We build welding cells to order for small metalware makers, one customer at a time. We now need our own three-station laser welding cell with a six-axis robot arm.

1. One operator works three stations side by side from the front. While one is being loaded, either of the others must be free to be welded.
2. Part bases are up to 210 × 120 mm, and part and clamps weigh up to 300 N. Parts are laid in 650 to 850 mm above the floor and within 600 mm of the front edge. No weld may be made nearer than 900 mm to that edge. A loaded part is ready for welding within 2 s.
3. The arm reaches 1,450 mm, carries 10 kg on an ISO 9409-1-40-4-M6 flange and repeats within ±0.05 mm.
4. Our laser cabinet supplies 3 kW at 1070 nm through a QBH fibre plug, with argon, cooling water and a mast for the fibre. The fibre may not bend below 200 mm radius. Weld tracks are up to 3.5 mm wide.
5. Supply is 380 V, three phases. Many customers have no compressed air. The arm's controller stands apart.
6. The machine stands on 2.3 × 2.7 m, with hoses lying behind it, and weighs under 1,100 kg.
7. Each station has an emergency stop, and the main switch can be locked. No gap beside a moving part takes a finger. The user's enclosure and light curtains must plug in.
8. The arm is sealed to IP54.
9. If one of the three big axes runs into its end at full speed, only cheap parts may need renewing.
10. Part holders differ per customer and must go back to the same place after a change.
11. We make 40 a year, for at most €45,000 each without laser and controller. We are a machine shop with a sand foundry. We can cut and harden gears but not grind their flanks, and our largest mill takes pieces under a metre.

## Design

**What moves, and what it weighs**

Parts are laid in within 600 mm of the front edge and welded beyond 900 mm, so each part has to travel. A three-armed turntable would do that, but it turns all stations at once, and a slow loading would hold up the welding. Three separate slides leave each station free.

A stroke of 700 mm takes the holder from 385–523 mm behind the front edge to 1,085–1,223 mm. With a 300 N load a carriage weighs about 44 kg. An air cylinder fails where there is no compressed air, so each slide has a 20 × 10 mm ball screw and a 400 W servo. The motor gives 2π × 1.3 N m × 0.9 / 0.01 m = 735 N. At 500 mm/s with 0.2 s ramps the stroke takes 1.6 s. The screw's critical speed has to be worked out, as it turns at 3,000 rpm.

**A flat track on a frame that no mill can take**

The bench is 2 m wide, so it cannot be milled after welding. The frame is sawn steel tube, and the threads for the slides are drilled through jigs once it is welded. Each slide bed is laser-cut from 12 mm plate and ground to 11.5 mm. At 1,365 mm it is too long for our mill, so who grinds and drills it has to be settled. It lies on shims that peel in 0.05 mm layers. This also serves the cost aim, because the welded frame needs no large mill.

The tubes under the beds have 6 mm walls for the threads and for stiffness. A 300 N part in mid-span bends one tube by about 0.11 mm. The arm is therefore taught with a loaded holder.

**Slots too narrow for a finger**

Fixed covers lie over the slides. The carriage reaches the fixture plate through two 3 mm blades, which run in slots 6 mm wide. The plate passes 5 mm above the deck. Behind the deck, lids on posts carry its height and its slots on over the trays; above an open tray the plate would leave 123 mm for a hand. Deck, trays, lids and covers are folded stainless sheet.

The holder is a 3 mm stainless plate. One dowel hole and one slot bring it back to the same place.

**Where the arm stands**

The arm stands behind the bench, so the front stays free. From axis 1 to the far corner of an outer holder is √(777² + 885²) = 1,178 mm. The links give 150 + 700 + 600 = 1,450 mm.

Base and gear case are cast iron, since they stay close to axis 1. The lower arm, arm housing, neck and wrist housing are A356; in iron the same castings would weigh 2.7 times as much. At 40 a year sand patterns pay, while dies would not. Sand casting asks for draft, cores and 3 mm of stock on machined faces.

**Axes 1 and 2: gears without ground flanks**

Stretched out, axis 2 holds 9.81 × (21 × 0.35 + 29 × 0.7 + 11 × 1.1 + 10 × 1.365) = about 520 N m, with link masses estimated. Bought precision reducers would do, but the cost aim favours teeth cut in our own shop. Three spur stages give 4.5 × 5 × 5.88 = 132 to 1. A 2 kW motor then delivers 6.4 × 132 × 0.92 = 780 N m, and 180°/s needs 3,970 rpm of its 4,500. The brake holds 8 × 132 = 1,060 N m.

Axis 1 carries no weight. With about 85 kg m² it reaches full speed in 85 × 3.14 / 780 = 0.34 s.

Unground teeth need play. In the last stage that is 0.16 mm at 125 mm radius, or 1.3 mm at an outer holder. So a thin sprung wheel beside the wide one bears on the pinion's other flank, with 6 × 230 N × 0.104 m = 144 N m. The second stage has one too. The first stage keeps its play: 0.06 mm at an outer holder.

Each joint turns on a 90 × 210 × 25 crossed roller bearing. A tilting moment of 1,400 N m loads it with 2 × 1,400 / 0.1475 = 19 kN, and the tooth force adds about 12 kN, against 76.8 kN static.

**Elbow and wrist**

Axis 3 holds 9.81 × (11 × 0.4 + 10 × 0.665) = 108 N m. A bought hollow cycloidal reducer, belt-driven by 750 W, is rated at 190 N m in this drive.

Motors in the wrist would add 1.6 kg each at 600 mm from the elbow. The three 400 W motors therefore sit at the elbow and drive three coaxial shafts. The strain wave reducers stand at the joints, so belts, shafts and mitre gears carry 1.3 N m at most.

| Axis | Rated | With 10 kg, centre of mass may stand |
|---|---|---|
| 4 | 24 N m | 245 mm off the forearm's axis |
| 5 | 22 N m | 224 mm from the bend axis |
| 6 | 7.5 N m | 76 mm off the flange's axis |

The head weighs about 4 kg at some 120 mm off the flange's axis, which takes 5 N m of axis 6.

**Ends of travel**

Cast lugs on axes 1 and 2 carry steel crush tubes: 22 kN × 21 mm = 460 J, against an estimated 420 and 310 J. Axis 3 has honeycomb pads 24 mm thick: 12 kN × 16.6 mm = 199 J. Against them stand about 80 J of motion, 18 J of weight and 480 × 16.6 / 98 = 81 J from a drive that pushes on. Pads half as thick would leave 9° more travel at each end, but take only 100 J of 131. Whatever has been crushed is renewed.

**A head that widens the track**

A fixed beam gives too narrow a track. Two small mirrors swing the beam, and either one moves the spot by 150 × tan 0.8° = 2.1 mm to each side. At 45° a 32 mm mirror takes 22.6 mm, so the 20 mm beam fits. The cover glass sits in a drawer, so it can be changed without opening the optics. The head's aluminium parts are milled or turned from 6061 and anodised black.

**Cables, fibre and switchgear**

Two cable trunks run up through the hollow joints 1 to 3. Clips on both sides of each joint keep the twist to 200° a metre, on cable made for 360°. Fibre, water and argon hang outside in one conduit. It loops from the mast and pays out from a bight on the floor.

Two closed switch boxes stand behind the front doors. Each station has its own emergency stop and its own curtain input, which brakes that slide alone.

**Building and servicing it**

1. Weld, drill and paint the frame; fit doors, switchgear, deck and slides, then trays with their lids, console and fixture plates.
2. Put the intermediate shafts into the gear case, close it with the covers that carry the big wheels, bolt the base under it and set the unit on its three pads.
3. Add lower arm, housing, forearm and wrist; tension the belts, draw in the trunks, fill oil and grease.
4. Build the head in clean air and plug in its lines.

Doors lift off two pins. The wrist motors slide in slots and are locked from behind, with the belts on.

**Check against the brief**

- Independent stations: met by the slides' movement, missed for the laser's light, which no enclosure can keep in at a loading opening in use. The bench needs a wall between loading and welding, with a shutter for each slide that opens only while the laser is off; the head's room beside it has to be worked out.
- Part base: met; 239 mm is free between the screw heads, and the holder is 138 mm deep.
- Load of 300 N: met in drive force, 44 × 2.5 = 110 N of 735 N; sag to be tested.
- Loading: met, 738 mm high and at most 523 mm in. Welding: met, from 1,085 mm.
- Change within 2 s: met on paper by the slide alone, 1.6 s, if its screw bears 3,000 rpm; to be checked with its shutter. A part loaded during another's weld waits behind the shutter until that ends, and misses the 2 s; a light-tight lock has to be devised, or the buyer asked whether this wait counts.
- Reach: met, 1,450 mm to the wrist's centre. Flange: met, four M6 on a 40 mm circle. 10 kg: met only inside the distances above.
- ±0.05 mm: to be tested. The first stage's play takes ±0.04 of it at full reach, the other axes' share is still to be added up, and a reversal harder than 144 N m opens the mesh for a moment.
- Laser cabinet's connections: met, with QBH plug, fittings for 6 mm hose and a conduit to the mast; whether the mirrors bear 3 kW must be asked of their maker. Track: met, 4.2 mm.
- Fibre radius: to be tested; the loop is laid out for 220 mm, and the run down to the floor for 210 mm.
- 380 V without compressed air: met only where there is a neutral, which the slides' 220 V drives need; the buyer must say if all customers have one, else a transformer is needed. Controller apart: met, by two sockets on the arm's base.
- Floor: met for what stands on it, 2.01 × 2.44 m; the arm can swing out beyond that, and the hoses reach 0.9 m further back.
- Mass: about 956 kg of 1,100, without the wall and its shutters; to be weighed with them.
- Emergency stops, lockable switch, plugs for guard and curtains: met. The switch cuts the bench alone; arm controller and laser cabinet must be locked off too. Finger gaps: met at the slots, over the deck and over the tray lids, 6 mm at most.
- IP54: to be tested; shafts have lip seals and covers liquid gasket.
- Overrun: missed on axes 1 and 2 while the drive pushes on, else to be tested. Their sums hold only if the drive is cut at the blow; at peak torque it would add 1,400 × 21 / 172 = 170 J on axis 1. At 22 kN the tubes would need a stroke of 420 / (22 − 1,400 / 172) = 30 mm there and, with the arm's weight, 310 / (22 − 1,920 / 138) = 38 mm on axis 2. A tube for that is 58 mm long and only 14 mm across, and may tip over instead of folding. Stouter tubes have to be worked out and tried, with lugs, anvils and pin to match, at the cost of some travel. The slides' rubber stops have little in hand; their squeeze must be calculated, and thicker ones drawn if it is too much.
- Holder's return: met by dowels, accuracy to be tested.
- €45,000: not costed, which must be done before release. Our own spur gears, sand castings and the shimmed frame serve it.

Two weak spots remain. Only the controller's zones keep the arm off the bench, and its wrist gets within 1,085 + 885 − 1,450 = 520 mm of the front edge, where hands lay in parts. The zones must be safety-rated and cut the arm's drives in time, so its stopping distance has to be measured. The model has neither the wall with its shutters nor the stouter crush tubes; both hold up its release, and so do the zones and the costing. The heavy places of the castings may hold voids, so the first ones must be cut open.

design.py (build123d, millimetres) builds the pieces and their assembly, and ends with product, the parts list, where each made piece names the folder of its shop programs. Its other words: bodies: what moves as one, the first standing still; joins: how the copies of a body hold; joints: a tree, each at 0 in the pose drawn; stops: copies that meet at the end of a range; couples: gears, screws, belts and cables; cables: drawn only; order: each copy with the way it comes from, and how far; show: about six seconds of the product at work; carries: the load of its use; yearly: how many are made in a year; spec: the ratings, loads, sizes and flows of such a product; drives: what moves each axis; tools: tool points with their payload; tolerances: datums, sizes and fits that matter, by piece. Part 1 of 7:

FILE: design.py
"""Three-station laser welding cell: a bench with three sliding fixtures and a six-axis arm of 1,450 reach."""

import math
from bisect import bisect
from collections import defaultdict
from contextlib import contextmanager
from functools import cache
from itertools import accumulate

from build123d import *


def polar(radius, angle, centre=(0, 0)):
    return (centre[0] + radius * math.cos(math.radians(angle)), centre[1] + radius * math.sin(math.radians(angle)))


def circle_of(diameter, count, start=0, centre=(0, 0)):
    return [polar(diameter / 2, start + 360 * k / count, centre) for k in range(count)]


def corners(a, b, centre=(0, 0)):
    return [(centre[0] + i * a, centre[1] + j * b) for i in (-1, 1) for j in (-1, 1)]


def belt_centres(length, teeth_a, teeth_b, pitch=5):
    """The distance between two pulleys that a belt of that length keeps."""
    step, free = (teeth_a - teeth_b) * pitch / math.pi, length - (teeth_a + teeth_b) * pitch / 2
    return (free + math.sqrt(free**2 - 2 * step**2)) / 4


def press(diameter):
    """The interference of a hub that carries torque on a ground seat: 0.05, and a strain of 0.2% at most."""
    return min(0.002 * diameter, 0.05)


def hub_bore(diameter):
    """The bore of a gear or pulley that slides on cold over a bearing's seat, and is held by retaining compound."""
    return round(diameter + TIGHT + BOND, 2)


# ---------------------------------------------------------------- fits and standard parts
LEAD_IN = 0.5  # chamfer on shaft ends, spigots and seats
TIGHT = 0.01  # a bearing ring on its shaft or in its seat (k5, N7)
SLIP = 0.04  # a spigot in its seat
BOND = 0.02  # a hub or a bearing's outer ring that slides into place, with or without retaining compound (F7, G7)
DOWEL_SLOT = 0.5  # a dowel's slot allows so much to each side, along the line to the other dowel
HUB_SCREW = (4, 3)  # set screw of a gear or pulley
DRAFT = math.tan(math.radians(1.5))
STOCK = 3  # on cast faces that are machined
PRINT = 25  # cores run on so far past the casting
PITCH = {3: 0.5, 4: 0.7, 5: 0.8, 6: 1, 8: 1.25, 10: 1.5, 12: 1.75, 16: 2, 20: 2.5}
CLEARANCE = {3: 3.4, 4: 4.5, 5: 5.5, 6: 6.6, 8: 9, 10: 11, 16: 17.5}
COUNTERBORE = {3: 6.5, 4: 8, 5: 9.5, 6: 11, 8: 15}
CAP_HEAD = {3: (5.5, 2.5), 4: (7, 3), 5: (8.5, 4), 6: (10, 5), 8: (13, 6), 16: (24, 14)}  # ISO 4762: head, key
BUTTON_HEAD = {3: (5.7, 1.65, 2), 4: (7.6, 2.2, 2.5), 5: (9.5, 2.75, 3), 6: (10.5, 3.3, 4)}  # ISO 7380: head, height, key
BEARINGS = {"NJ205": (25, 52, 15), "6203": (17, 40, 12), "6010": (50, 80, 16), "6905": (25, 42, 9), "6806": (30, 42, 7), "6805": (25, 37, 7), "6800": (10, 19, 5), "6900": (10, 22, 6), "698": (8, 19, 6)}
MARK = (3, 1)  # two such dimples, one on each link, stand in line at the zero of an axis

# ---------------------------------------------------------------- bench
WIDTH, DEPTH = 2000, 1600
FRAME_LOW, FRAME_TOP, DECK_TOP = 95, 590, 710
TUBE, TUBE_WALL, TUBE_R = 50, 3, 6
LIGHT, HEAVY, STIFFENER = (TUBE_WALL, TUBE_R), (6, 9), (2, 4)  # wall and corner radius; the slide beds are screwed into heavy tubes
TOP_RAIL, LOW_RAIL, CORNER_POST, MID_POST = 100, 70, 70, 60
MID_POST_X = 325
BAY_LOW, BAY_TOP = FRAME_LOW + LOW_RAIL, FRAME_TOP - TOP_RAIL
LONG_RAIL, SIDE_RAIL, BEARER = WIDTH - 2 * CORNER_POST, DEPTH - 2 * TUBE, WIDTH - 2 * TUBE
CENTRE_BAY, OUTER_BAY, SIDE_BAY = 2 * MID_POST_X - MID_POST, LONG_RAIL / 2 - MID_POST_X - MID_POST / 2, (SIDE_RAIL - MID_POST) / 2
OUTER_BAY_X, SIDE_BAY_Y = (LONG_RAIL - OUTER_BAY) / 2, (SIDE_RAIL - SIDE_BAY) / 2
BEARER_Y, FLOOR_BEARER_Y = (260, 705, 1150), (110, 230)
CORNER_PLATE, PLATE_T, FOOT_AT, FOOT_D = (260, 215), 20, (107, 70), 110
DOOR_T, DOOR_DEEP, DOOR_GAP, DOOR_PIN, DOOR_PIN_IN = 1.5, 25, 2, 200, 14
LOCK_Z, LOCK_X, SIDE_LOCK_X, DOOR_STOP = 433, 213, 265, (560, 4, 25)
PANEL_SCREW_Z = 120  # above and below the middle of a mid post
PANEL_SOCKETS = {"Mains socket": (110, 32), "Arm link socket": (0, 25), "Laser link socket": (-90, 20), "Guard socket": (-170, 16), "Curtain socket": (-240, 12)}  # x and thread: no plug fits another's socket
ISOLATOR_AT, ISOLATOR_PAN = (365, 648), (104, 84, 34, 3)  # y, z in the deck's left flange, at the operator's end and over the 600 of IEC 60204-1; the pan's outside, bore, depth and floor
PAN_SCREWS = circle_of(94, 4, 45)
RAIL_VENTS, VENT_Z, VENT_D = (-795, 0, 795), 522, 4
SIDE_LUG, SIDE_LUG_Y = (45, 25, 8), 25  # height, width and thickness; on the left front post, under the console
SKIN = 2  # sheet of console, deck, trays and covers
SKIRT_TOP, SLOPE_BACK, CONSOLE_BACK, DECK_BACK = 655, 100, 114, 690
SLOPE = math.degrees(math.atan2(DECK_TOP - SKIRT_TOP, SLOPE_BACK))
DECK_LIP, RIB_T, RIB_BACK, RIB_HEEL = 35, 4, 500, 85
COVER_BEAM = (1298, 30, 60)  # length, height, width
DECK_BEARER, DECK_BEARER_Y = (260, 40, 80), (175, 555)  # the isolator lies between the two of a side
CONSOLE_SCREWS, DECK_SCREWS = ((70, -17), (70, 17)), ((150, 17), (280, 17), (450, 17), (580, 17))  # y, and z from the middle of the deck bearers
STATIONS = (-635, 0, 635)
BUTTONS = (("Green", -278), ("Red", -149), ("Yellow", -64), ("Green", 63))
STOP_X, BUTTON_UP, BUTTON_HOLE = 225, 60, 22.3  # IEC 60947 22 mm holes
COVER_W, COVER_FRONT, COVER_LIP, SLOT_LOW, NOTCH_W = 240, 235, 11, 687, 252  # in the deck, the two slots beside a cover are 6 wide, too narrow for a finger
EDGE_STRIP, WING_GAP = (6, 6), 1.5  # width and height over a tray's edge: behind the deck a black strip narrows the slot under a cover's lip to 6 as well
CARRIAGE_WING = (SLOT_LOW + EDGE_STRIP[1] + WING_GAP, DECK_TOP - COVER_LIP - WING_GAP)
TRAY_SCREWS, EDGE_TRAY_SCREWS = (-140, 140), (800, 920)
FIXTURE, FIXTURE_FRONT, FIXTURE_LOW = (420, 355, 20), 230, 715
NEST, NEST_Y, NEST_SCREWS = (285, 138, 3), 454, (125, 50)
FIXTURE_SCREWS, FIXTURE_DOWELS, NEST_DOWELS = [(x, y) for x in (-130, 130) for y in (325, 470)], ((-130, 341), (130, 341)), ((-113, 404), (113, 404))
STEM, STEM_HEAD = (121.5, 124.5), (137.5, 711.5, 722)  # a carriage's blade in its slot, from x to x; the blade's head under the fixture plate: to x, from z to z

# ---------------------------------------------------------------- two closed switch boxes behind the front doors: x, y up, z out of the back wall
SWITCH_BOX, SWITCH_BOX_WALL, SWITCH_BOX_BACK, SWITCH_BOX_FOOT = (500, 300, 200), 1.5, 270, 262
SWITCH_BOXES = {"Control": 0, "Power": OUTER_BAY_X}
LID_SCREWS, ENTRY, ENTRY_Y, ENTRY_ROWS = corners(240, 120, (0, 150)), (450, 44), 264, (254, 274)
PANEL, PANEL_Y, PANEL_OFF = (470, 215, 2), 122, 10
EARTH_AT, FRAME_EARTH, ARM_EARTH, PANEL_EARTH = (-130, 26), (200, 150), (-90, 82), (70, -70)  # on electrical plate, corner plate, socket plate and gland panel
DIN_Y, DIN_FROM, DIN_TO, DRIVE_X, DRIVE_SCREW = 122, -232, {"Control": 232, "Power": 38}, (75, 135, 195), 78

# ---------------------------------------------------------------- slides
STROKE, OVERRUN, BUFFER_T = 700, 8, 16  # the rubber stops stand an overrun beyond the two working positions
BED_W, BED_T, BED_SCREW_X, BED_SHIM = 230, 11.5, 104, 1.5  # the shims are peeled until a bed lies flat to 0.05 on the welded frame
BED_TOP = FRAME_TOP + BED_SHIM + BED_T
RAIL_X, RAIL_FRONT, RAIL_L, RAIL_PITCH, RAIL_H = 75, 300, 940, 60, 30
RAIL_HOLES = [RAIL_FRONT + 20 + RAIL_PITCH * k for k in range(16)]
RAIL_PINS = [(-RAIL_X - 12.5, RAIL_HOLES[k] + RAIL_PITCH / 2) for k in (0, 7, 14)]  # the left rail lies against these, and the carriage sets the right one
CARRIAGE_Y, CARRIAGE_L, SLAB, BLOCK_Y, BLOCK_HOLES = 410, 200, 14, 60, (16, 18)
CARRIAGE_FRONT, CARRIAGE_BACK, NUT_FLANGE = CARRIAGE_Y - CARRIAGE_L // 2, CARRIAGE_Y + CARRIAGE_L // 2, 10
SCREW_Z, SCREW_LEAD = BED_TOP + 35, 10
SCREW_FRONT, SCREW_BACK = CARRIAGE_FRONT - OVERRUN - BUFFER_T, CARRIAGE_BACK + NUT_FLANGE + STROKE + OVERRUN + BUFFER_T
NUT_HOLES = [polar(25, a) for a in (30, 150, 210, 330)]
FIXED_L, FLOATING_L, SUPPORT_X = 27, 20, 27
MOTOR_MOUNT_Y, MOUNT_T, MOUNT_SCREW_X = SCREW_BACK + 95, 14, 42
SWITCH_X, SWITCH_Y = -45, (CARRIAGE_FRONT - 5, 380, CARRIAGE_BACK + STROKE + 5)  # front limit, home, rear limit
LEAD_HOLE, LEAD_HOLE_D = (0, 1510), 30
END_T, END_SCREW = 3, (60, 19)
END_NOTCH = (74, 29)  # in a cover end's foot, round the screw's front support: width, from y

# ---------------------------------------------------------------- the arm's skeleton and its pose
ARM_Y, ARM_Z = 1970, 480
SEAT_W, SEAT_BACK, LEG, LEG_Y, FOOT_PAD = 710, 2420, 70, (1720, 2380), 110
SEAT_PAD, GUIDE_SLEEVE, SLEEVE_SLOT = (56, 15), (25, 12), 0.5  # the base stands on three turned pads; one sleeve locates it in a round seat, the other in a slot that allows so much to each side
SEAT_TOP = ARM_Z - SEAT_PAD[1]
SHOULDER_OUT, SHOULDER_UP, LOWER_ARM, FOREARM, FLANGE_OUT = 150, 486.5, 700, 600, 65
POSE = {"axis 1": -2.5, "axis 2": -28, "axis 3": 35.5, "axis 4": 0, "axis 5": 78, "axis 6": 0}
LIMITS = {"axis 1": (-180, 180), "axis 2": (-90, 150), "axis 3": (-236, 56), "axis 4": (-200, 200), "axis 5": (-115, 115), "axis 6": (-400, 400)}
ARM = Pos(0, ARM_Y, ARM_Z)
SHOULDER = ARM * Rot(0, 0, POSE["axis 1"])
LOWER = SHOULDER * Pos(0, -SHOULDER_OUT, SHOULDER_UP) * Rot(POSE["axis 2"], 0, 0)
UPPER = LOWER * Pos(0, 0, LOWER_ARM) * Rot(POSE["axis 3"], 0, 0)
WRIST = UPPER * Pos(0, -FOREARM, 0)
TILT = WRIST * Rot(POSE["axis 5"] - 90, 0, 0)
HEAD = TILT * Pos(0, 0, -FLANGE_OUT)

# ---------------------------------------------------------------- base
BASE_R, BASE_RIM, BASE_NECK, BASE_TOP, BASE_WALL, BASE_BACK = 242, 82, 112, 133, 16, 406
WING, BOX = (242, 205, 122, 110, 255), (125, 145, 194)  # half widths, height, from, to; half width, height, from
FOOT_BOLTS, FOOT_LUG = ((0, -228), (-195, 280), (195, 280)), 35
BASE_WINDOW, SOCKET_PLATE, SOCKET_Z = (200, 100), (236, 132, 3), 72
BOTTOM_T, BOTTOM_INSET = 3, 2  # the plate that closes the base from below
SOCKET_SCREWS = corners(109, 57, (0, SOCKET_Z))
SOCKETS = {"Power socket": (-73, 48, 40), "Signal socket": (73, 48, 28)}  # x, z, thread
SMB, SMB_AT, SMB_HOLES = (96, 60), (0, 54), (44, 26)  # serial measuring board
RELEASE, RELEASE_AT, RELEASE_HOLES, RELEASE_PITCH, RELEASE_BUTTON_H = (150, 28), (0, 102), (69, 0), 20, 5  # brake release board
BOARD_T, BOARD_OFF, SMB_PLUGS, RELEASE_PLUG_X = 1.6, 10, ((22, 31), (0, 77)), 60  # to the controller, and to the resolvers

# ---------------------------------------------------------------- end stops of axes 1 to 3: a cast lug with a crush element on each side, but for the pin on the base and the grey block at the elbow
# At full speed and reach with 10 kg, axis 1 carries 420 J, axis 2 310 J and axis 3 80 J. The drives' peak torque alone crushes nothing; what has been crushed is renewed.
STOP_BEYOND = 1.5  # degrees beyond the controller's ranges
ENDS = {name: (low - STOP_BEYOND, high + STOP_BEYOND) for name, (low, high) in list(LIMITS.items())[:3]}
LUG_R, LUG_W, LUG_TIP = {1: 172, 2: 138, 3: 98}, 28, -40
CRUSH_TUBE, CRUSH_STUD = (14, 32), (6, 8)  # axes 1 and 2: 22 kN over 21 mm, 460 J
LUG_FACE, CRUSH_Z = LUG_W / 2 + CRUSH_TUBE[1], LUG_TIP + CRUSH_TUBE[0] / 2
ANVIL = ((104, 50, 4), (142, 50, 4), (122, 84, 4), (96, 84, 4))  # a stop of axis 2 on the gear cover, seen from the lower arm's lug as it strikes
LUG_BACKING = (-187, 76, 170)  # behind that lug the lower arm's wall is 16 thick from side to side: to x, from z to z
ELBOW_LUG_W, ELBOW_PAD, ELBOW_PAD_X = 22, (22, 14, 24), -99  # axis 3: 12 kN over 16.6 mm, 199 J, which takes the drive's peak torque too
ELBOW_HAUNCH = -109  # from this x the lug of axis 3 spreads at 45 degrees into the lower arm's wall
ELBOW_BACKING = (-131, 540, 585)  # behind it the wall is 13 thick up to the hub: to x, with a ramp from z to z
PIN_ANGLE, PIN_D, PIN_FOOT, PIN_SEAT, PIN_TOP = 296, 24, (36, 8), 108, 148.5  # the pin of axis 1 slides, so that the lug can go past the half turn both ways
PIN_TRAVEL = (LUG_FACE + PIN_D / 2) / math.cos(math.radians(STOP_BEYOND)) + LUG_R[1] * math.tan(math.radians(STOP_BEYOND))
PIN_FRAME = Rot(0, 0, PIN_ANGLE) * Pos(LUG_R[1], 0, PIN_SEAT)
GUIDE, GUIDE_R, GUIDE_SCREWS = (68, 176, 14), 30, corners(26, 45)
BLOCK_SPAN, BLOCK_H, BLOCK_BOLTS = (84, 112), 20, ((-102, -9), (-102, 9))

# ---------------------------------------------------------------- gear train of axes 1 and 2: z runs from the joint face into the case
STAGES = {"first": (1.25, 18, 81), "second": (1.5, 17, 85), "third": (2.5, 17, 100)}  # module, pinion, wheel
CENTRES = {name: module * (a + b) / 2 for name, (module, a, b) in STAGES.items()}
LAY_ANGLES = {"third": 250, "second": 274, "first": 194}
SLOW_AT = polar(CENTRES["third"], LAY_ANGLES["third"])
FAST_AT = polar(CENTRES["second"], LAY_ANGLES["second"], SLOW_AT)
MOTOR_AT = polar(CENTRES["first"], LAY_ANGLES["first"], FAST_AT)
BACKLASH = {1.25: 0.04, 1.5: 0.05, 2.5: 0.08}  # off each tooth, by module. The teeth are hobbed and hardened, not ground
# A thin scissor wheel lies under the main wheel and another under the second wheel. Springs of 230 N turn it against the other flank of the pinion, so that it takes up
# backlash and run-out: with 140 N m at the joint in the last stage and 170 in the second. The first stage's play is left, 0.05 mrad or 0.06 mm at an outer nest.
SCISSORS = {"third": (5, 104, 6, -1), "second": (4, 42, 3, 1)}  # thickness; radius and number of the springs; the way they turn it, which leaves the arm's weight to the wide wheels
SCISSOR_SPRING = {"outer": 10, "wire": 2, "active_coils": 7, "fitted_length": 22, "free_length": 27}
SCISSOR_PIN, SCISSOR_PLAY, SCISSOR_LIMIT, SCISSOR_SEAT, SPRING_POCKET = (6, 14), 0.3, 6.5, 36, (10.4, 34, 10.5)  # the hole that limits its turn; its seat on the slow shaft
CASE = ((0, 0, 158), (*MOTOR_AT, 56), (*FAST_AT, 79))
CASE_DEEP, CASE_ROOM, CASE_WALL, CASE_BOSS, MOTOR_PAD, MOTOR_PAD_R = 100, 88, 21, 80, 104, 70
PARTING_X = -38
TRAIN_Z, TRAIN_TURN = 175, -165
TRAIN_1 = Pos(0, 0, TRAIN_Z) * Rot(0, 0, TRAIN_TURN)
TRAIN_2 = Location(Plane((-128, -SHOULDER_OUT, SHOULDER_UP), (0, 1, 0), (1, 0, 0)))
RING, RING_LOW, RING_INNER_PCD, RING_OUTER_PCD, RING_SUNK = (90, 210, 25), -20, 112, 187, 9  # bolted crossed roller bearing
RING_PLAY = 0.16  # in its milled seat; the screws hold it, and the scissor takes up what it stands off centre
TUBE_PRESS, MOTOR_SEAT, MOTOR_SEAL = 0.09, 4.2, (92, 1.5)  # the O-ring under a motor's 3 mm spigot is squeezed by 20%
COVER_FLANGE, COVER_DEEP, HUB_FACE, HUB_D, HUB_PILOT = 12, 40, -42, 130, 80
WHEEL_FACE, SECOND_FACE, FIRST_FACE, LAY_TOP = (11, 41), (46, 64), (65, 77), 78
LAY_SEATS = ((SLOW_AT, "NJ205", -TIGHT), (FAST_AT, "6203", BOND))  # the roller bearings come apart, so their outer rings are pressed in; the ball bearings slide in on their shaft
LAY_FLOAT = 0.3  # end play of a lay shaft between case and cover
WHEEL_WEB, WHEEL_DISH, PINION_SHANK = 19, 190, 14
TUBE_D, TUBE_BORE = 50, 43
CABLE_HOUSE, CABLE_FACE = ((-135, 485, 88), (-140, 314, 35), (115, 314, 35)), 100  # in y, z
CABLE_FOOT = ((-142, 290, 14), (-142, 272, 14), (-118, 260, 10), (130, 260, 10), (130, 290, 10))
COVER_LEADS, WALL_LEAD, WALL_LEAD_Y = ((-122, 342), (45, 335), (5, 375)), (76, 334), -174  # where the leads of motors 1 and 2 come out
OIL_FILL, OIL_DRAIN = {1: (80, -96), 2: (35, 112)}, polar(39, -40, FAST_AT)
LIFTING_EYE = (42, 604, 38)
HARNESS_PLUGS, HARNESS_SCREW = ((-45, 405, 180), (-62, 358, 0)), 38  # power and signal: y, z, and the turn of its bracket
COVER_BOSSES = ((-135, 490, 42), (88, 330, 22), (-60, 400, 9), (-25, 440, 9))

# ---------------------------------------------------------------- trunk cables: each is clamped on both sides of every joint
LOW_TRUNKS, HIGH_TRUNKS = (17, 11), (13, 10)  # power and signal, to the shoulder and from there on
TRUNK_BRACKET, BRACKET_CLIP, CLIP_W, CLIP_T = (72, 20, 47, 2), (30, 40), 12, 2  # width, inner face and height of its upright, thickness; a clip's screw in it
BASE_CLIP_Y, HARNESS_BUSH = 255, (52, 9)
TRUNK_PLATE, TRUNK_PLATE_X, TRUNK_CLIP_Y, TRUNK_SCREW_X = (56, 50, 4), -210, 22, -226  # inside the lower arm

# ---------------------------------------------------------------- lower arm: z runs from axis 2 to axis 3
ARM_ROWS = [(0, -252, -174, -66, 66, 5, 0), (100, -247, -173, -66, 66, 5, 0), (200, -236, -167, -64, 64, 5, 0), (300, -220, -156, -62, 62, 5, 0), (400, -205, -139, -59, 59, 5, 0), (500, -196, -126, -56, 56, 5, 0), (600, -191, -118, -53, 53, 5, 0), (700, -188, -116, -50, 50, 5, 0)]
ARM_WALL = 7
LOW_HUB, TOP_HUB = (85, -262, -170, 72, -187), (66, -196, -110, 54, -125)  # radius, outer face, inner face, hollow, floor
CAP_T, LOW_CAP_PCD, TOP_CAP_PCD = 6, 157, 120
ARM_BOSSES = ((255, -228), (290, -222), (385, -208), (415, -204))
TRUNK_PLATE_Z = (ARM_BOSSES[0][0] + ARM_BOSSES[1][0]) / 2
DAMPER_AT, DAMPER_FACE, DAMPER = (-160, 560), -57, (56, 52, 14)

# ---------------------------------------------------------------- arm housing: origin on axis 3, the forearm along -y; sections in x, z
HOUSING = {-150: ((-22, 50, 44), (-3, -69, 61), (66, -55, 62), (61, 32, 62)), 0: ((-18, 58, 53), (-5, -70, 65), (85, -72, 65), (72, 30, 78)), 255: ((-20, 55, 44), (-14, -62, 49), (90, -62, 50), (80, 35, 58))}
HOUSING_FRONT, HOUSING_BACK, HOUSING_WALL = -150, 255, 7
REDUCER_FACE, REDUCER_PILOT, REDUCER_PCD, OUTPUT_PCD, OUTPUT_PILOT, REDUCER_RATIO = -88, 130, 146, 80, 56, 81
ELBOW_LEAD_X, HOSE_HOLDER, HOLDER_SCREWS = 112, Pos(185, 0) * Rot(0, 0, -90), ((-14, 0), (14, 0))  # the conduit comes down into its holder from above
SIDE_PAD, SIDE_FACE = ((0, 0, 72), (190, -25, 34), (190, 30, 30)), 150  # in y, z
ELBOW_PULLEYS, ELBOW_BELT_X, BELT_W, BELT_T, ELBOW_TAKE_UP = (48, 32), -45, 15, 1.8, 1.5
ELBOW_MOTOR = polar(belt_centres(815, *ELBOW_PULLEYS), -5.5)  # in y, z
BRACKET_FACE, BRACKET_SCREWS = -25, corners(13, 28, (33, ELBOW_MOTOR[1]))
REAR_SCREWS, REAR_TOP = ((-38, 72), (98, 62), (-8, -97), (92, -97)), 356
WRIST_BELTS = {4: (44, 24, 310), 5: (24, 24, 260), 6: (24, 24, 260)}  # teeth on shaft and motor, belt's length
WRIST_ANGLES, WRIST_BELT_W, WRIST_TAKE_UP = {4: 27.5, 5: -27.5, 6: -92.5}, 9, 1.5
WRIST_MOTORS = {axis: polar(belt_centres(length, a, b), WRIST_ANGLES[axis]) for axis, (a, b, length) in WRIST_BELTS.items()}
PULLEY_Y, PULLEY_HALF, PULLEY_NOSE = {4: -142.5, 5: -129.5, 6: -116.5}, WRIST_BELT_W / 2 + 1.5, 0.5
OPENING = ((0, 0, 48), (*WRIST_MOTORS[6], 44), (*WRIST_MOTORS[5], 44), (*WRIST_MOTORS[4], 44))
NECK_FLANGE = ((-38, 62, 15), (0, 0, 64), (*WRIST_MOTORS[6], 60), (*WRIST_MOTORS[5], 60), (*WRIST_MOTORS[4], 60))
NECK_SCREWS = ((-38, 62), *(polar(52, angle, WRIST_MOTORS[axis]) for axis, angle in ((4, 78), (4, 10), (5, -35), (6, -60), (6, -160))))
NECK_DOWELS = [polar(52, angle, WRIST_MOTORS[axis]) for axis, angle in ((4, 45), (6, -115))]
NECK_T, NECK_FRONT = 20, -295
MOTOR_PLATE_Y, MOTOR_PLATE_T, NUT_SUNK, PILLARS = -110, 10, 6, ((96, 0), (45, -78), (50, 66), (-3, -105))
ROLL_BODY, ROLL_FLANGE, ROLL_OUT, ROLL_IN = (90, 27.5), (115, 9), (76, 21), (42, 33.5)  # hollow strain wave unit of axis 4: diameters, and lengths from its seat
ROLL_HOLES, ROLL_OUT_HOLES, ROLL_IN_HOLES = circle_of(102, 12, 15), circle_of(57, 12), circle_of(35.5, 6)
TUBE_BACK, TUBE_OD, TUBE_ID, TUBE_FLOOR = NECK_FRONT - 10, 116, 88, -354
REAR_BEARING_Y = {5: -160, 6: -143}  # of the bend shaft in the roll shaft, and of the turn shaft in the bend shaft
WRIST_RATIOS = {4: -50, 5: 81, 6: -50}  # axis 5 is driven by its unit's circular spline, the others by the flexspline

# ---------------------------------------------------------------- wrist: origin where axes 4, 5 and 6 meet
WRIST_ROWS = [(0, -57, 57, -51, 51, 6, 0), (40, -61, 61, -52, 52, 5, 0), (70, -63, 63, -57, 57, 3.2, 0), (95, -65, 65, -64, 64, 2.1, 0), (129, -65, 65, -65, 65, 2, 0)]
WRIST_BACK, WRIST_R, CHEEK, CHEEK_SEAT, FORK, FORK_ROOT = 122, 56, 58, 48, 33, 52
WRIST_SCREWS, WRIST_SCREW_SEAT, WRIST_DOWELS, GREASE_PLUG = corners(16, 53), 92, ((0, 56), (0, -56)), (0, 100, 61)
CROSS_Y, CROSS_BORE, CROSS_BEARING_X, GEAR_BORE = 80, 49, 36, 50  # the mitre gears' room
CHEEK_RIM, CAP_FIELD, CAP_H = ((0, 0, WRIST_R), (104, -19, 11), (104, 19, 11)), ((0, 0, 34), (36, -19, 18), (CROSS_Y, 0, 26), (36, 19, 18)), 15.5  # in y, z
CAP_RING, CAP_DISC, CAP_RELIEF = (60, 50), 20, 1
CHEEK_SCREWS = [*circle_of(100, 6)[1:], *(corner[:2] for corner in CHEEK_RIM[1:])]
CAP_SCREWS = [*circle_of(100, 6, 30)[1:5], (88, -29), (88, 29)]
CHEEK_BELT, CHEEK_BELT_X, ROLLER, ROLLER_THROW = (24, 285), CHEEK + PULLEY_NOSE + PULLEY_HALF, (36, 19.7, 13), 1.5  # teeth and length; y, z, radius
MITRES, MITRE_BACK = {5: (1.5, 30), 6: (1, 25)}, {"Bend mitre": 40, "Bend cross mitre": 34, "Turn mitre": 23}  # module and teeth; mounting distances
CARRIER_SCREWS, CARRIER_T, CARRIER_WEB, CARRIER_WEB_BORE = circle_of(70, 4, 45), 8, 3, 34
CROSS_WEB, CROSS_WEB_BORE = CHEEK - CROSS_BEARING_X - 2 * BEARINGS["6900"][2], 19  # between the two bearings of a cross shaft
SPACER_NOSE, SPACER_PLAY, SPACER_GAP = (1.4, 0.5, 1), 0.1, 0.4  # a bearing spacer: its noses' height over the shaft, the lengths of the turned and the ground one; its play on the shaft, its gap to the web
TILT_W, TILT_R, TILT_TOP, TILT_LOW, TILT_BORE, NOSE = 62, 37, 30, -24.5, 28, 51
BEND_UNIT, BEND_HOLES, BEND_OUT_HOLES, BEND_PILOT = (90, 19), circle_of(84, 12, 15), circle_of(61, 12, 15), (32, 3)  # flat strain wave unit of axis 5
TILT_SCREWS, TILT_SCREW_X = [BEND_OUT_HOLES[k] for k in (0, 1, 4, 5, 6, 11)], 7
TRUNNION_SCREWS, TRUNNION_T, TILT_CAP_SCREWS = circle_of(42, 4, 45), 8, ((-18, 0), (18, 0))
TURN_UNIT, TURN_HOLES, TURN_OUT_HOLES, TURN_PILOT, TURN_BEARING_Z = (62, 23.5), circle_of(56, 10, 18), circle_of(17, 6), (48, 2), -14.5  # flat strain wave unit of axis 6
TOOL_HOLES, TOOL_DOWEL, TOOL_RECESS, TOOL_D = circle_of(40, 4, 45), (0, 20), 25, 50  # ISO 9409-1-40-4-M6
TOOL_FLOOR = 5
TOOL_POSITION = 0.02  # the zone in which pilot and dowel stand
GENERATOR_L = 12  # hub of a flat unit's wave generator

# ---------------------------------------------------------------- welding head: origin on the tool flange, z up
HEAD_BACK, HEAD_FRONT, HEAD_TOP, HEAD_LOW, HEAD_W = -80, -222, -38, -100, 68
BEAM_Z, FIBRE_Y, NOZZLE_Y, COLLIMATOR_TOP = -66, -103, -154, 56
BRACKET_W, BRACKET_T, BRACKET_BACK, BRACKET_TAIL = 60, 10, -38, 48
HEAD_SCREWS = [(x, z) for x in (-24, 24) for z in (-44, -88)]
GAS_AT, GAS_SLANT, GAS_INLET_Z = (-64, -105), 32, -78
GAS_INLET = (GAS_AT[0] + (GAS_INLET_Z - GAS_AT[1]) * math.tan(math.radians(GAS_SLANT)), GAS_INLET_Z)
FOCUS_BLOCK, FOCUS_SCREWS, DRAWER, DRAWER_SCREWS = (50, 56, 24), corners(19, 23), (36, 8), ((-10, -15), (10, -15))
LENS_D, LENS_T, GALVO_D, GALVO_SCREW = 28, 7, 34, 17
LENS_THREAD = (30, 1)
LENS_SUNK = {"Collimating lens": 28, "Focus lens": 13}  # the fibre's end lies in the focus of the collimating lens
MIRROR_W, MIRROR_CORNER = 32, 6  # at 45 degrees each wobble mirror takes the whole 20 mm beam; the side mirror's corners are cut to clear the bore
CONE_L, NOZZLE_L, NOZZLE_BORE, SEAL_PLATE_T = 70, 22, (14, 11), 2
WATER_AT, PURGE_Z = (FIBRE_Y, -93), -12.5
WOBBLE = {"Side": 0.4, "Front": 0.8}  # degrees to each side: either mirror moves the spot by 2.1; with both at their ends the edge of the beam clears the nozzle by 1.4


# ================================================================ ways to draw
WAYS = {sign + name: Vector(*(float(sign + "1") * (k == i) for k in range(3))) for i, name in enumerate("XYZ") for sign in "+-"}
ALONG_X = Location(Plane.YZ)  # an outline in y, z that rises along x
AGAINST_Y = Location(Plane.XZ)  # an outline in x, z that rises along -y
MACHINING = {}  # for each piece: its blank, and the list of what is drilled, tapped, bored and faced in it


def spots(way, level, points=((0, 0),), frame=Location()):
    """Places on a face that looks along way and lies at that level; points give the two other coordinates."""
    k = "XYZ".index(way[1])
    return [frame * Location(Plane((*p[:k], level, *p[k:]), (0, 1, 0) if k == 0 else (1, 0, 0), WAYS[way])) for p in points]


def spot(way, level, point=(0, 0), frame=Location()):
    return spots(way, level, [point], frame)[0]


def outline(points):
    return Face(Wire.make_polygon([(*p, 0) for p in points]))


def hull(circles, grow=0):
    """The outline that a band takes round circles (x, y, radius), listed anticlockwise; one of negative radius presses on it from outside."""
    circles = [(x, y, r + grow) for x, y, r in circles]
    pairs = list(zip(circles, circles[1:] + circles[:1]))
    out = [math.degrees(math.atan2(b[1] - a[1], b[0] - a[0]) - math.acos((a[2] - b[2]) / math.dist(a[:2], b[:2]))) for a, b in pairs]
    edges = []
    for (a, b), before, after in zip(pairs, out[-1:] + out, out):
        edges.append(Edge.make_three_point_arc(*(polar(a[2], before + ((after - before) % 360 - 360 * (a[2] < 0)) * f, a) for f in (0, 0.5, 1))))
        edges.append(Edge.make_line(polar(a[2], after, a), polar(b[2], after, b)))
    return Face(Wire(edges))


def round_rim(bounds, radius):
    """A rectangle (x0, x1, y0, y1) as four circles in its corners."""
    x0, x1, y0, y1 = bounds
    return ((x0 + radius, y1 - radius, radius), (x0 + radius, y0 + radius, radius), (x1 - radius, y0 + radius, radius), (x1 - radius, y1 - radius, radius))


def along(circles, grow, count, start=0.0):
    """Points evenly spaced round a hull."""
    rim = hull(circles, grow).outer_wire()
    return [(round(p.X, 1), round(p.Y, 1)) for p in (rim @ ((k + start) / count) for k in range(count))]


def drafted(circles, base, tip, grow=0, edge=0, slope=DRAFT):
    """A hull or disc that narrows by the draft from z = base to z = tip, with a rounded edge there."""
    shrink = abs(tip - base) * slope
    if len(circles) == 1:
        x, y, r = circles[0]
        solid = Solid.make_cone(r + grow, r + grow - shrink, abs(tip - base), Plane((x, y, base), (1, 0, 0), (0, 0, tip - base)))
    else:
        solid = Solid.make_loft([Pos(0, 0, z) * hull(circles, g).outer_wire() for z, g in ((base, grow), (tip, grow - shrink))], ruled=True)
    return solid.fillet(edge, solid.faces().sort_by(Axis.Z)[-1 if tip > base else 0].edges()) if edge else solid


def ridged(low, high, plane):
    """What lies between two levels of the plane's y: fullest on the parting at its x = 0, with draft to both sides."""
    reach, fall = 600, 600 * math.tan(math.radians(1.2))
    section = outline([(-reach, low + fall), (0, low), (reach, low + fall), (reach, high - fall), (0, high), (-reach, high - fall)])
    return plane * Solid.extrude(Pos(0, 0, -1000) * section, (0, 0, 2000))


def blend(piece, solid, radius):
    """Joins a body to a casting, with a fillet where they meet."""
    add(solid)
    fillet(piece.edges(Select.NEW), radius)


def prism(face, low, high, frame=Location()):
    return frame * Solid.extrude(Pos(0, 0, low) * face, (0, 0, high - low))


def block(x0, x1, y0, y1, z0, z1):
    return Solid.make_box(abs(x1 - x0), abs(y1 - y0), abs(z1 - z0), Plane((min(x0, x1), min(y0, y1), min(z0, z1))))


def rod(diameter, low, high, at=(0, 0), frame=Location()):
    return frame * Solid.make_cylinder(diameter / 2, abs(high - low), Plane((*at, min(low, high))))


def profile(points, chamfer=LEAD_IN):
    """Half the section of a round piece from (diameter, z) points, with its square outer corners chamfered."""
    points = [Vector(d / 2, 0, z) for d, z in points]
    triples = list(zip(points[-1:] + points, points, points[1:] + points[:1]))
    sense = sum(p.cross(b).Y for _, p, b in triples)
    result = []
    for a, p, b in triples:
        u, v = (p - a).normalized(), (b - p).normalized()
        size = min(chamfer, 0.4 * (p - a).length, 0.4 * (b - p).length)
        result += [p - u * size, p + v * size] if size and p.X > 0 and abs(u.dot(v)) < 0.01 and u.cross(v).Y * sense > 0 else [p]
    return Face(Wire.make_polygon(result))


def stepped(outside, inside=None, chamfer=LEAD_IN):
    """A profile from lists [z, diameter, z, diameter, ..., z] of the steps outside and inside."""
    walk = lambda steps: [(steps[k], z) for k in range(1, len(steps), 2) for z in (steps[k - 1], steps[k + 1])]
    return profile(walk(outside) + walk(inside or [outside[0], 0, outside[-1]])[::-1], chamfer)


def strip(path, thickness, radius):
    """The section of a bent sheet, from its middle line."""
    path, edges, ends = [Vector(p) for p in path], [], []
    ways = [(b - a).normalized() for a, b in zip(path, path[1:])]
    left = [Vector(-w.Y, w.X) for w in ways]
    for side in (thickness / 2, -thickness / 2):
        start = last = path[0] + left[0] * side
        for k, corner in enumerate(path[1:-1]):
            turn = math.atan2(ways[k].cross(ways[k + 1]).Z, ways[k].dot(ways[k + 1]))
            middle = math.copysign(radius + thickness / 2, turn)
            centre = corner - ways[k] * (middle * math.tan(turn / 2)) + left[k] * middle
            arc = [centre + n.normalized() * (side - middle) for n in (left[k], left[k] + left[k + 1], left[k + 1])]
            edges += [Edge.make_line(last, arc[0]), Edge.make_three_point_arc(*arc)]
            last = arc[-1]
        ends.append((start, path[-1] + left[-1] * side))
        edges.append(Edge.make_line(last, ends[-1][1]))
    return Face(Wire.combine(edges + [Edge.make_line(a, b) for a, b in zip(*ends)])[0])


def teeth(module, count):
    """The outline of a 20 degree involute gear, with a tooth on +x; its tips run on past the blank."""
    pitch = module * count / 2
    base, tip, root = pitch * math.cos(math.radians(20)), pitch + 1.15 * module, pitch - 1.25 * module
    involute = lambda r: math.tan(math.acos(min(base / r, 1))) - math.acos(min(base / r, 1))
    half = lambda r: math.degrees((math.pi / 2 * module - BACKLASH[module]) / 2 / pitch + involute(pitch) - involute(r))
    foot, edges = max(base, root), []
    for k in range(count):
        middle = 360 * k / count
        for side in (-1, 1):
            edges.append(Edge.make_three_point_arc(*(polar(r, middle + side * half(r)) for r in (foot, (foot + tip) / 2, tip))))
            if root < foot:
                edges.append(Edge.make_line(*(polar(r, middle + side * half(foot)) for r in (root, foot))))
        edges.append(Edge.make_line(polar(tip, middle - half(tip)), polar(tip, middle + half(tip))))
        edges.append(Edge.make_line(polar(root, middle + half(foot)), polar(root, middle + 360 / count - half(foot))))
    return Wire(edges)


def tip_d(module, count):
    return module * (count + 2)


def meshing(phase, count, other, bearing):
    """The angle at which a gear of `other` teeth, lying in that bearing from one of `count` teeth at `phase`, is in mesh."""
    return bearing + 180 + 180 / other - (phase - bearing) * count / other


# ---------------------------------------------------------------- machined features: each cuts the piece and is noted for the shop
def machine(piece, kind, places, cutter, **sizes):
    if not hasattr(piece, "blank"):
        piece.blank, piece.cuts = piece.part, []
    piece.cuts += [dict(kind=kind, at=place, **sizes) for place in places]
    add([place * cutter for place in places], mode=Mode.SUBTRACT, clean=False)


def bit(steps, above):
    return Solid.revolve(stepped([above, *steps], chamfer=0), 360, Axis.Z)


def drill(piece, places, diameter, depth, through=True, above=1):
    machine(piece, "drill", places, bit([diameter, -depth - through], above), d=diameter, depth=depth, through=through, above=above)


def tap(piece, places, size, depth, through=False, pitch=None, above=1):
    """A thread, drawn at its major diameter; a blind one is drilled three pitches deeper, a through one is tapped two pitches past the wall."""
    pitch = pitch or PITCH[size]
    core = round(size - pitch + 0.001, 1)
    steps = [size, -depth - 2 * pitch, core, -depth - 4 * pitch] if through else [size, -depth, core, -depth - 3 * pitch]
    machine(piece, "tap", places, bit(steps, above), d=size, core=core, pitch=pitch, depth=depth, through=through, above=above)


def counterbore(piece, places, size, sunk, depth, above=1):
    machine(piece, "counterbore", places, bit([COUNTERBORE[size], -sunk, CLEARANCE[size], -depth - 1], above), d=CLEARANCE[size], head=COUNTERBORE[size], sunk=sunk, depth=depth, through=True, above=above)


def before_reaming(diameter):
    return round(diameter) - (0.2 if diameter < 13 else 0.5)


def ream(piece, places, diameter, depth, through=False, above=1):
    steps = [diameter, -depth - 1] if through else [diameter, -depth, before_reaming(diameter), -depth - 2]
    machine(piece, "ream", places, bit(steps, above), d=diameter, depth=depth, through=through, above=above)


def jig_seat(piece, place, diameter, depth):
    """A wide reamed seat, whose floor is the cone of the drill before it."""
    rough, past = before_reaming(diameter), 0.1
    cutter = Solid.revolve(profile([(0, 1), (diameter, 1), (diameter, -depth), (rough, -depth), (rough, -depth - past), (0, -depth - past - 0.3 * rough)], 0), 360, Axis.Z)
    machine(piece, "ream", [place], cutter, d=diameter, depth=depth, through=False, above=1, past=past)


def seat(piece, places, diameter, depth, fit=False, cored=0, above=1):
    """A round pocket; one that fits is finished to H7 and has a lead-in."""
    mouth = [(diameter + 2 * LEAD_IN + 2 * above, above), (diameter, -LEAD_IN)] if fit else [(diameter, above)]
    cutter = Solid.revolve(profile([(0, above), *mouth, (diameter, -depth), (0, -depth)], 0), 360, Axis.Z)
    machine(piece, "seat", places, cutter, d=diameter, depth=depth, fit=fit, cored=cored, above=above)


def pocket(piece, place, region, depth, above=1):
    """A milled pocket or, with no depth, a milled face; region is drawn in the piece's own coordinates, on that face."""
    way = Plane(place).z_dir
    cutter = place.inverse() * Solid.extrude(Pos(way * above) * region, -way * (depth + above))
    machine(piece, "pocket", [place], cutter, region=region, depth=depth, above=above)


def face_at(way, level):
    return {"X": ALONG_X * Pos(0, 0, level), "Y": AGAINST_Y * Pos(0, 0, -level), "Z": Pos(0, 0, level)}[way[1]]


def mill_face(piece, way, level, region, stock, frame=Location()):
    """Takes the stock off a cast face; region is drawn in the two other coordinates."""
    pocket(piece, spot(way, level, frame=frame), frame * face_at(way, level) * region, 0, stock)


def disc(diameter, at=(0, 0)):
    return Face(Wire.make_circle(diameter / 2, Plane((*at, 0))))


def hob(piece, module, count, low, high):
    cutter = prism(Face(Wire.make_circle(tip_d(module, count) / 2 + 1), [teeth(module, count)]), low, high)
    machine(piece, "teeth", [Location()], cutter, module=module, count=count, low=low, high=high)


def keyway(piece, width, reach, low, high):
    machine(piece, "keyway", [Location()], block(0, reach, -width / 2, width / 2, low - 1, high + 1), w=width, to=reach, low=low, high=high)


def key_outline(width, length):
    return hull(((0, (length - width) / 2, width / 2), (0, (width - length) / 2, width / 2)))


def slot(piece, way, level, centre, angle, travel, width, depth, frame=Location()):
    """A milled slot in which a screw or spigot can be shifted by travel to each side, at that angle."""
    ends = hull([(*polar(side * travel, angle, centre), width / 2) for side in (1, -1)])
    pocket(piece, spot(way, level, frame=frame), frame * face_at(way, level) * ends, depth)

def dowel_seats(piece, way, level, points, diameter, depth, through=False, piloted=False, frame=Location()):
    """Takes two dowels: a reamed hole locates the piece and a slot clocks it. Where a pilot locates it, both are slots."""
    first, second = points
    angle = math.degrees(math.atan2(second[1] - first[1], second[0] - first[0]))
    if not piloted:
        ream(piece, spots(way, level, [first], frame), diameter, depth, through)
    for centre in points if piloted else [second]:
        slot(piece, way, level, centre, angle, DOWEL_SLOT, diameter + (SLIP if piloted else BOND), depth + 0.5, frame)


def mark(piece, place):
    """A synchronisation mark, which shows in which turn of its motor an axis stands."""
    diameter, depth = MARK
    point = Solid.revolve(profile([(0, 1), (diameter, 1), (diameter, -depth), (0, -depth - 0.3 * diameter)], 0), 360, Axis.Z)
    machine(piece, "mark", [place], point, d=diameter, depth=depth, through=False, above=1)


def finished(piece):
    result = piece.part
    MACHINING[id(result)] = (getattr(piece, "blank", result), getattr(piece, "cuts", []))
    return result


# ---------------------------------------------------------------- sculpted links
def section(x, y0, y1, z0, z1, n, mid, slope):
    """The outline across X at x: y0 to y1 wide at height mid, z0 to z1 high; n 2 is an ellipse, 6 nearly square."""
    y, half, edges = (y0 + y1) / 2, (y1 - y0) / 2, []
    for high in (z1 - mid, z0 - mid):
        lean = min(slope * abs(high), 0.6 * half)
        turns = [k * math.pi / 400 for k in range(401)]
        rise = [abs(math.sin(t)) ** (2 / n) if 0 < k < 400 else 0 for k, t in enumerate(turns)]
        fine = [Vector(x, y + (half - lean * r) * math.copysign(abs(math.cos(t)) ** (2 / n), math.cos(t)), mid + high * r) for t, r in zip(turns, rise)]
        run = [0, *accumulate((b - a).length for a, b in zip(fine, fine[1:]))]
        marks = [(bisect(run, s := run[-1] * k / 12) - 1, s) for k in range(1, 12)]
        points = [fine[0], *(fine[i] + (fine[i + 1] - fine[i]) * ((s - run[i]) / (run[i + 1] - run[i])) for i, s in marks), fine[-1]]
        ways = [Vector(0, -lean, way * high).normalized() * (run[-1] / 12) for way in (1, -1)]
        edges.append(Edge.make_spline(points, ways, parameters=list(range(13)), scale=False))
    return Wire(edges)


def sculpted(rows, at, wall=0):
    """A smooth solid along the plane's x through rows (x, y0, y1, z0, z1, n, mid); with a wall, the room inside it."""
    return Solid.make_loft([at * section(x, y0 + wall, y1 - wall, z0 + wall, z1 - wall, n, mid, DRAFT) for x, y0, y1, z0, z1, n, mid in rows])


# ================================================================ bench: frame
def box_tube(length, height, deep=TUBE, gauge=LIGHT):
    """A length of rectangular hollow section along x."""
    wall, radius = gauge
    with BuildSketch(Plane.YZ) as ring:
        RectangleRounded(deep, height, radius)
        RectangleRounded(deep - 2 * wall, height - 2 * wall, radius - wall, mode=Mode.SUBTRACT)
    extrude(ring.sketch, length / 2, both=True)


def frame_tube(length, height, m5=(), m6=(), gauge=LIGHT):
    """A sawn tube with threads in its upper wall; they are drilled and tapped through a jig once the frame is welded."""
    with BuildPart() as tube:
        box_tube(length, height, gauge=gauge)
        for size, points in ((5, m5), (6, m6)):
            if points:
                tap(tube, spots("+Z", height / 2, points), size, gauge[0], through=True)
    return finished(tube)


TRAY_X = [middle * STATIONS[2] / 2 + x for middle in (-1, 1) for x in TRAY_SCREWS] + [side * x for side in (-1, 1) for x in EDGE_TRAY_SCREWS]
BED_X = [x + side * BED_SCREW_X for x in STATIONS for side in (-1, 1)]
BED_SCREW_Y = (*BEARER_Y, DEPTH - TUBE / 2)


def door_pins(bays):
    return [(x + side * DOOR_PIN, DOOR_PIN_IN - TUBE / 2) for x in bays for side in (-1, 1)]


@cache
def make_front_top_rail():
    with BuildPart() as rail:
        box_tube(LONG_RAIL, TOP_RAIL)
        drill(rail, spots("-Y", -TUBE / 2, [(x, VENT_Z - FRAME_TOP + TOP_RAIL / 2) for x in RAIL_VENTS]), VENT_D, TUBE_WALL)
    return finished(rail)


@cache
def make_rear_top_rail():
    return frame_tube(LONG_RAIL, TOP_RAIL, [(x, 0) for x in TRAY_X], [(x, 0) for x in BED_X], HEAVY)


@cache
def make_side_top_rail():
    return frame_tube(SIDE_RAIL, TOP_RAIL)


@cache
def make_long_low_rail():
    return frame_tube(LONG_RAIL, LOW_RAIL, door_pins((-OUTER_BAY_X, 0, OUTER_BAY_X)))


@cache
def make_side_low_rail():
    return frame_tube(SIDE_RAIL, LOW_RAIL, door_pins((-SIDE_BAY_Y, SIDE_BAY_Y)))


@cache
def make_bearer():
    return frame_tube(BEARER, TOP_RAIL, [(x, 0) for x in TRAY_X], [(x, 0) for x in BED_X], HEAVY)


@cache
def make_floor_bearer():
    return frame_tube(BEARER, LOW_RAIL, [(x + side * SWITCH_BOX_FOOT, 0) for x in SWITCH_BOXES.values() for side in (-1, 1)])


@cache
def make_corner_post():
    return frame_tube(FRAME_TOP - FRAME_LOW, CORNER_POST)


@cache
def make_mid_post():
    with BuildPart() as post:
        box_tube(BAY_TOP - BAY_LOW, MID_POST)
        tap(post, spots("+Y", TUBE / 2, [(side * PANEL_SCREW_Z, 0) for side in (-1, 1)]), 5, TUBE_WALL, through=True)
    return finished(post)


@cache
def make_deck_bearer():
    length, deep, height = DECK_BEARER
    holes = {(side * min(abs(y - middle) for middle in DECK_BEARER_Y), z) for y, z in CONSOLE_SCREWS + DECK_SCREWS for side in (-1, 1)}
    with BuildPart() as bearer:
        box_tube(length, height, deep)
        tap(bearer, spots("-Y", -deep / 2, sorted(holes)), 5, TUBE_WALL, through=True)
    return finished(bearer)


@cache
def make_door_stop():
    with BuildPart() as stop:
        Box(*DOOR_STOP)
    return finished(stop)


@cache
def make_side_lug():
    with BuildPart() as lug:
        Box(*SIDE_LUG)
    return finished(lug)


@cache
def make_corner_plate():
    with BuildPart() as plate:
        with BuildSketch():
            RectangleRounded(*CORNER_PLATE, TUBE_R, align=Align.MIN)
        extrude(amount=PLATE_T / 2, both=True)
        tap(plate, spots("+Z", PLATE_T / 2, [FOOT_AT]), 20, PLATE_T, through=True)
        tap(plate, spots("+Z", PLATE_T / 2, [FRAME_EARTH]), 6, PLATE_T, through=True)
    return finished(plate)


@cache
def make_seat_leg():
    with BuildPart() as leg:
        box_tube(SEAT_TOP - PLATE_T - FRAME_LOW, LEG, LEG)
    return finished(leg)


@cache
def make_seat_side_tie():
    return frame_tube(LEG_Y[1] - LEG_Y[0] - LEG, LOW_RAIL)


@cache
def make_seat_cross_tie():
    return frame_tube(2 * LEG_X - LEG, LOW_RAIL)


@cache
def make_seat_link():
    return frame_tube(LEG_Y[0] - LEG / 2 - DEPTH, LOW_RAIL)


LEG_X = SEAT_W / 2 - LEG / 2 - 10


@cache
def make_foot_pad():
    with BuildPart() as pad:
        with BuildSketch():
            RectangleRounded(FOOT_PAD, FOOT_PAD, TUBE_R)
        extrude(amount=-PLATE_T)
        tap(pad, spots("+Z", 0), 20, PLATE_T, through=True)
    return finished(pad)


@cache
def make_arm_seat():
    with BuildPart() as plate:
        with BuildSketch():
            with Locations((0, (DEPTH + SEAT_BACK) / 2 - ARM_Y)):
                RectangleRounded(SEAT_W, SEAT_BACK - DEPTH, TUBE_R)
        extrude(amount=-PLATE_T)
        tap(plate, spots("+Z", 0, FOOT_BOLTS), 16, PLATE_T, through=True)
    return finished(plate)


@cache
def make_seat_pad():
    """The three are welded on first; then the sleeves' seats are reamed and the plate under them is tapped, through one jig with the base's hole pattern."""
    (diameter, thickness), (sleeve, length) = SEAT_PAD, GUIDE_SLEEVE
    with BuildPart() as pad:
        revolve(stepped([-thickness, diameter, 0], [-thickness, CLEARANCE[16], 0]), Axis.Z)
        jig_seat(pad, spot("+Z", 0), sleeve, length / 2 + 1)
    return finished(pad)


# ================================================================ bench: sheet metal
def door(bay, lock_x):
    """A pan whose face lies on y = 0; two holes in its lower flange drop over pins in the frame."""
    half, high, t = bay / 2 - DOOR_GAP, BAY_TOP - BAY_LOW - DOOR_GAP, DOOR_T
    with BuildPart() as pan:
        add(prism(strip([(t / 2 - half, DOOR_DEEP), (t / 2 - half, t / 2), (half - t / 2, t / 2), (half - t / 2, DOOR_DEEP)], t, t), 2 * t, high - 2 * t))
        add(prism(strip([(DOOR_DEEP, t / 2), (t / 2, t / 2), (t / 2, high - t / 2), (DOOR_DEEP, high - t / 2)], t, t), 2 * t - half, half - 2 * t, ALONG_X))
        with BuildSketch(Plane.XZ):
            with Locations(*[(side * lock_x, LOCK_Z - BAY_LOW) for side in (-1, 1)]):  # 19 barrel with two flats
                Circle(9.6)
                Rectangle(16.2, 20, mode=Mode.INTERSECT)
        extrude(amount=-t, mode=Mode.SUBTRACT)
        add([rod(10, -1, t + 1, (side * DOOR_PIN, DOOR_PIN_IN)) for side in (-1, 1)], mode=Mode.SUBTRACT)
    return finished(pan)


@cache
def make_centre_door():
    return door(CENTRE_BAY, LOCK_X)


@cache
def make_outer_door():
    return door(OUTER_BAY, LOCK_X)


@cache
def make_side_door():
    return door(SIDE_BAY, SIDE_LOCK_X)


def flat_sheet(size, holes, at=(0, 0)):
    """A flat plate; holes maps each diameter to its places."""
    with BuildPart() as plate:
        with BuildSketch():
            with Locations(at):
                RectangleRounded(*size[:2], 3)
            for diameter, points in holes.items():
                with Locations(*points):
                    Circle(diameter / 2, mode=Mode.SUBTRACT)
        extrude(amount=size[2])
    return plate.part


@cache
def make_gland_panel():
    with BuildPart() as panel:
        add(flat_sheet((2 * MID_POST_X + 30, BAY_TOP - BAY_LOW + 20, DOOR_T), {6: corners(MID_POST_X, PANEL_SCREW_Z), CLEARANCE[6]: [PANEL_EARTH], **{thread + 0.3: [(x, 0)] for x, thread in PANEL_SOCKETS.values()}}))
    return finished(panel)


DRIVE_SCREWS = [(x, DIN_Y + side * DRIVE_SCREW) for x in DRIVE_X for side in (-1, 1)]
DIN_SCREWS = {box: [(DIN_FROM + 10, DIN_Y), (end - 10, DIN_Y)] for box, end in DIN_TO.items()}
CLINCH_NUTS = {"Control": DIN_SCREWS["Control"], "Power": DIN_SCREWS["Power"] + DRIVE_SCREWS}
PLATE_SCREWS = corners(226, 98, (0, PANEL_Y))


@cache
def make_electrical_plate():
    with BuildPart() as plate:
        add(flat_sheet(PANEL, {6: PLATE_SCREWS, CLEARANCE[6]: [EARTH_AT], 5.4: sorted({*CLINCH_NUTS["Control"], *CLINCH_NUTS["Power"]})}, (0, PANEL_Y)))
    return finished(plate)


SLOPE_FRAME = Pos(0, 0, SKIRT_TOP) * Rot(SLOPE, 0, 0)
BUTTON_X = [station + x for station in STATIONS for x in (*(x for _, x in BUTTONS), STOP_X)]
DECK_BEARER_Z = FRAME_TOP + DECK_BEARER[2] / 2
ON_BEARER = lambda points: [(y, DECK_BEARER_Z + z) for y, z in points]


@cache
def make_console():
    t, lean = SKIN / 2, math.radians(SLOPE)
    path = [(t, FRAME_TOP + 1), (t, SKIRT_TOP - t * math.tan(math.pi / 4 - lean / 2)), (SLOPE_BACK + t * math.tan(lean / 2), DECK_TOP - t), (CONSOLE_BACK, DECK_TOP - t)]
    with BuildPart() as console:
        add(prism(strip(path, SKIN, SKIN), SKIN - WIDTH / 2, WIDTH / 2 - SKIN, ALONG_X))
        with BuildSketch(Plane(SLOPE_FRAME)):
            with Locations(*[(x, BUTTON_UP) for x in BUTTON_X]):
                Circle(BUTTON_HOLE / 2)
                Rectangle(3.2, 24.1 - BUTTON_HOLE / 2, align=(Align.CENTER, Align.MIN))  # notch for the barrel's key
        extrude(amount=-SKIN, mode=Mode.SUBTRACT)
    return finished(console)


@cache
def make_console_end():
    with BuildPart() as end:
        with BuildSketch() as side:
            Polygon((0, FRAME_TOP + 1), (CONSOLE_BACK, FRAME_TOP + 1), (CONSOLE_BACK, DECK_TOP), (SLOPE_BACK, DECK_TOP), (0, SKIRT_TOP), align=None)
            fillet(side.vertices().filter_by(lambda v: v.Y > FRAME_TOP + 2 and v.X < CONSOLE_BACK), 2 * SKIN)
            with Locations(*ON_BEARER(CONSOLE_SCREWS)):
                Circle(3, mode=Mode.SUBTRACT)
        extrude(amount=SKIN)
    return finished(end)


PAN_FRAME = spot("+X", SKIN - WIDTH / 2, ISOLATOR_AT)  # z looks into the bench


@cache
def make_isolator_pan():
    """Sinks the isolator's handle behind the deck's flange, with room for a padlock."""
    outside, bore, depth, floor = ISOLATOR_PAN
    with BuildPart() as pan:
        revolve(stepped([0, outside, depth + floor], [0, bore, depth, BUTTON_HOLE, depth + floor]), Axis.Z)
        tap(pan, spots("-Z", 0, PAN_SCREWS), 4, 9)
    return finished(pan)


@cache
def make_deck():
    t, half, front, top = SKIN / 2, WIDTH / 2, CONSOLE_BACK + 1, DECK_TOP - SKIN / 2
    with BuildPart() as deck:
        add(prism(strip([(front + t, DECK_TOP - DECK_LIP), (front + t, top), (DECK_BACK - t, top), (DECK_BACK - t, FRAME_TOP)], SKIN, SKIN), 2 * SKIN - half, half - 2 * SKIN, ALONG_X))
        add(prism(strip([(t - half, FRAME_TOP + 1), (t - half, top), (half - t, top), (half - t, FRAME_TOP + 1)], SKIN, SKIN), 2 * SKIN - DECK_BACK, -front - 2 * SKIN, AGAINST_Y))
        add([block(x - NOTCH_W / 2, x + NOTCH_W / 2, COVER_FRONT - 2, DECK_BACK + 1, FRAME_TOP - 1, DECK_TOP + 1) for x in STATIONS], mode=Mode.SUBTRACT)
        add([rod(6, -half - 1, half + 1, point, ALONG_X) for point in ON_BEARER(DECK_SCREWS)], mode=Mode.SUBTRACT)
        for diameter, points in ((ISOLATOR_PAN[1], [(0, 0)]), (CLEARANCE[4], PAN_SCREWS)):
            add([rod(diameter, -SKIN - 1, 1, point, PAN_FRAME) for point in points], mode=Mode.SUBTRACT)
    return finished(deck)


@cache
def make_deck_rib():
    """Stands between two stations and carries console and deck; the deck's lip passes through its notch, and its heel bears on the first bearer."""
    top, notch = DECK_TOP - SKIN, (CONSOLE_BACK - 1, CONSOLE_BACK + 7)
    floor, heel = DECK_TOP - DECK_LIP - 3, BEARER_Y[0] + TUBE / 2
    with BuildPart() as rib:
        with BuildSketch():
            Polygon((TUBE_R, FRAME_TOP), (heel, FRAME_TOP), (heel, FRAME_TOP - RIB_HEEL), (RIB_BACK, FRAME_TOP), (RIB_BACK, top), (notch[1], top), (notch[1], floor), (notch[0], floor), (notch[0], top), (SLOPE_BACK + 4, top), (TUBE_R, SKIRT_TOP - 1), align=None)
        extrude(amount=RIB_T)
    return finished(rib)


TRAY_FRONT = DECK_BACK + 1
TRAY_SCREW_Y = BED_SCREW_Y[1:]
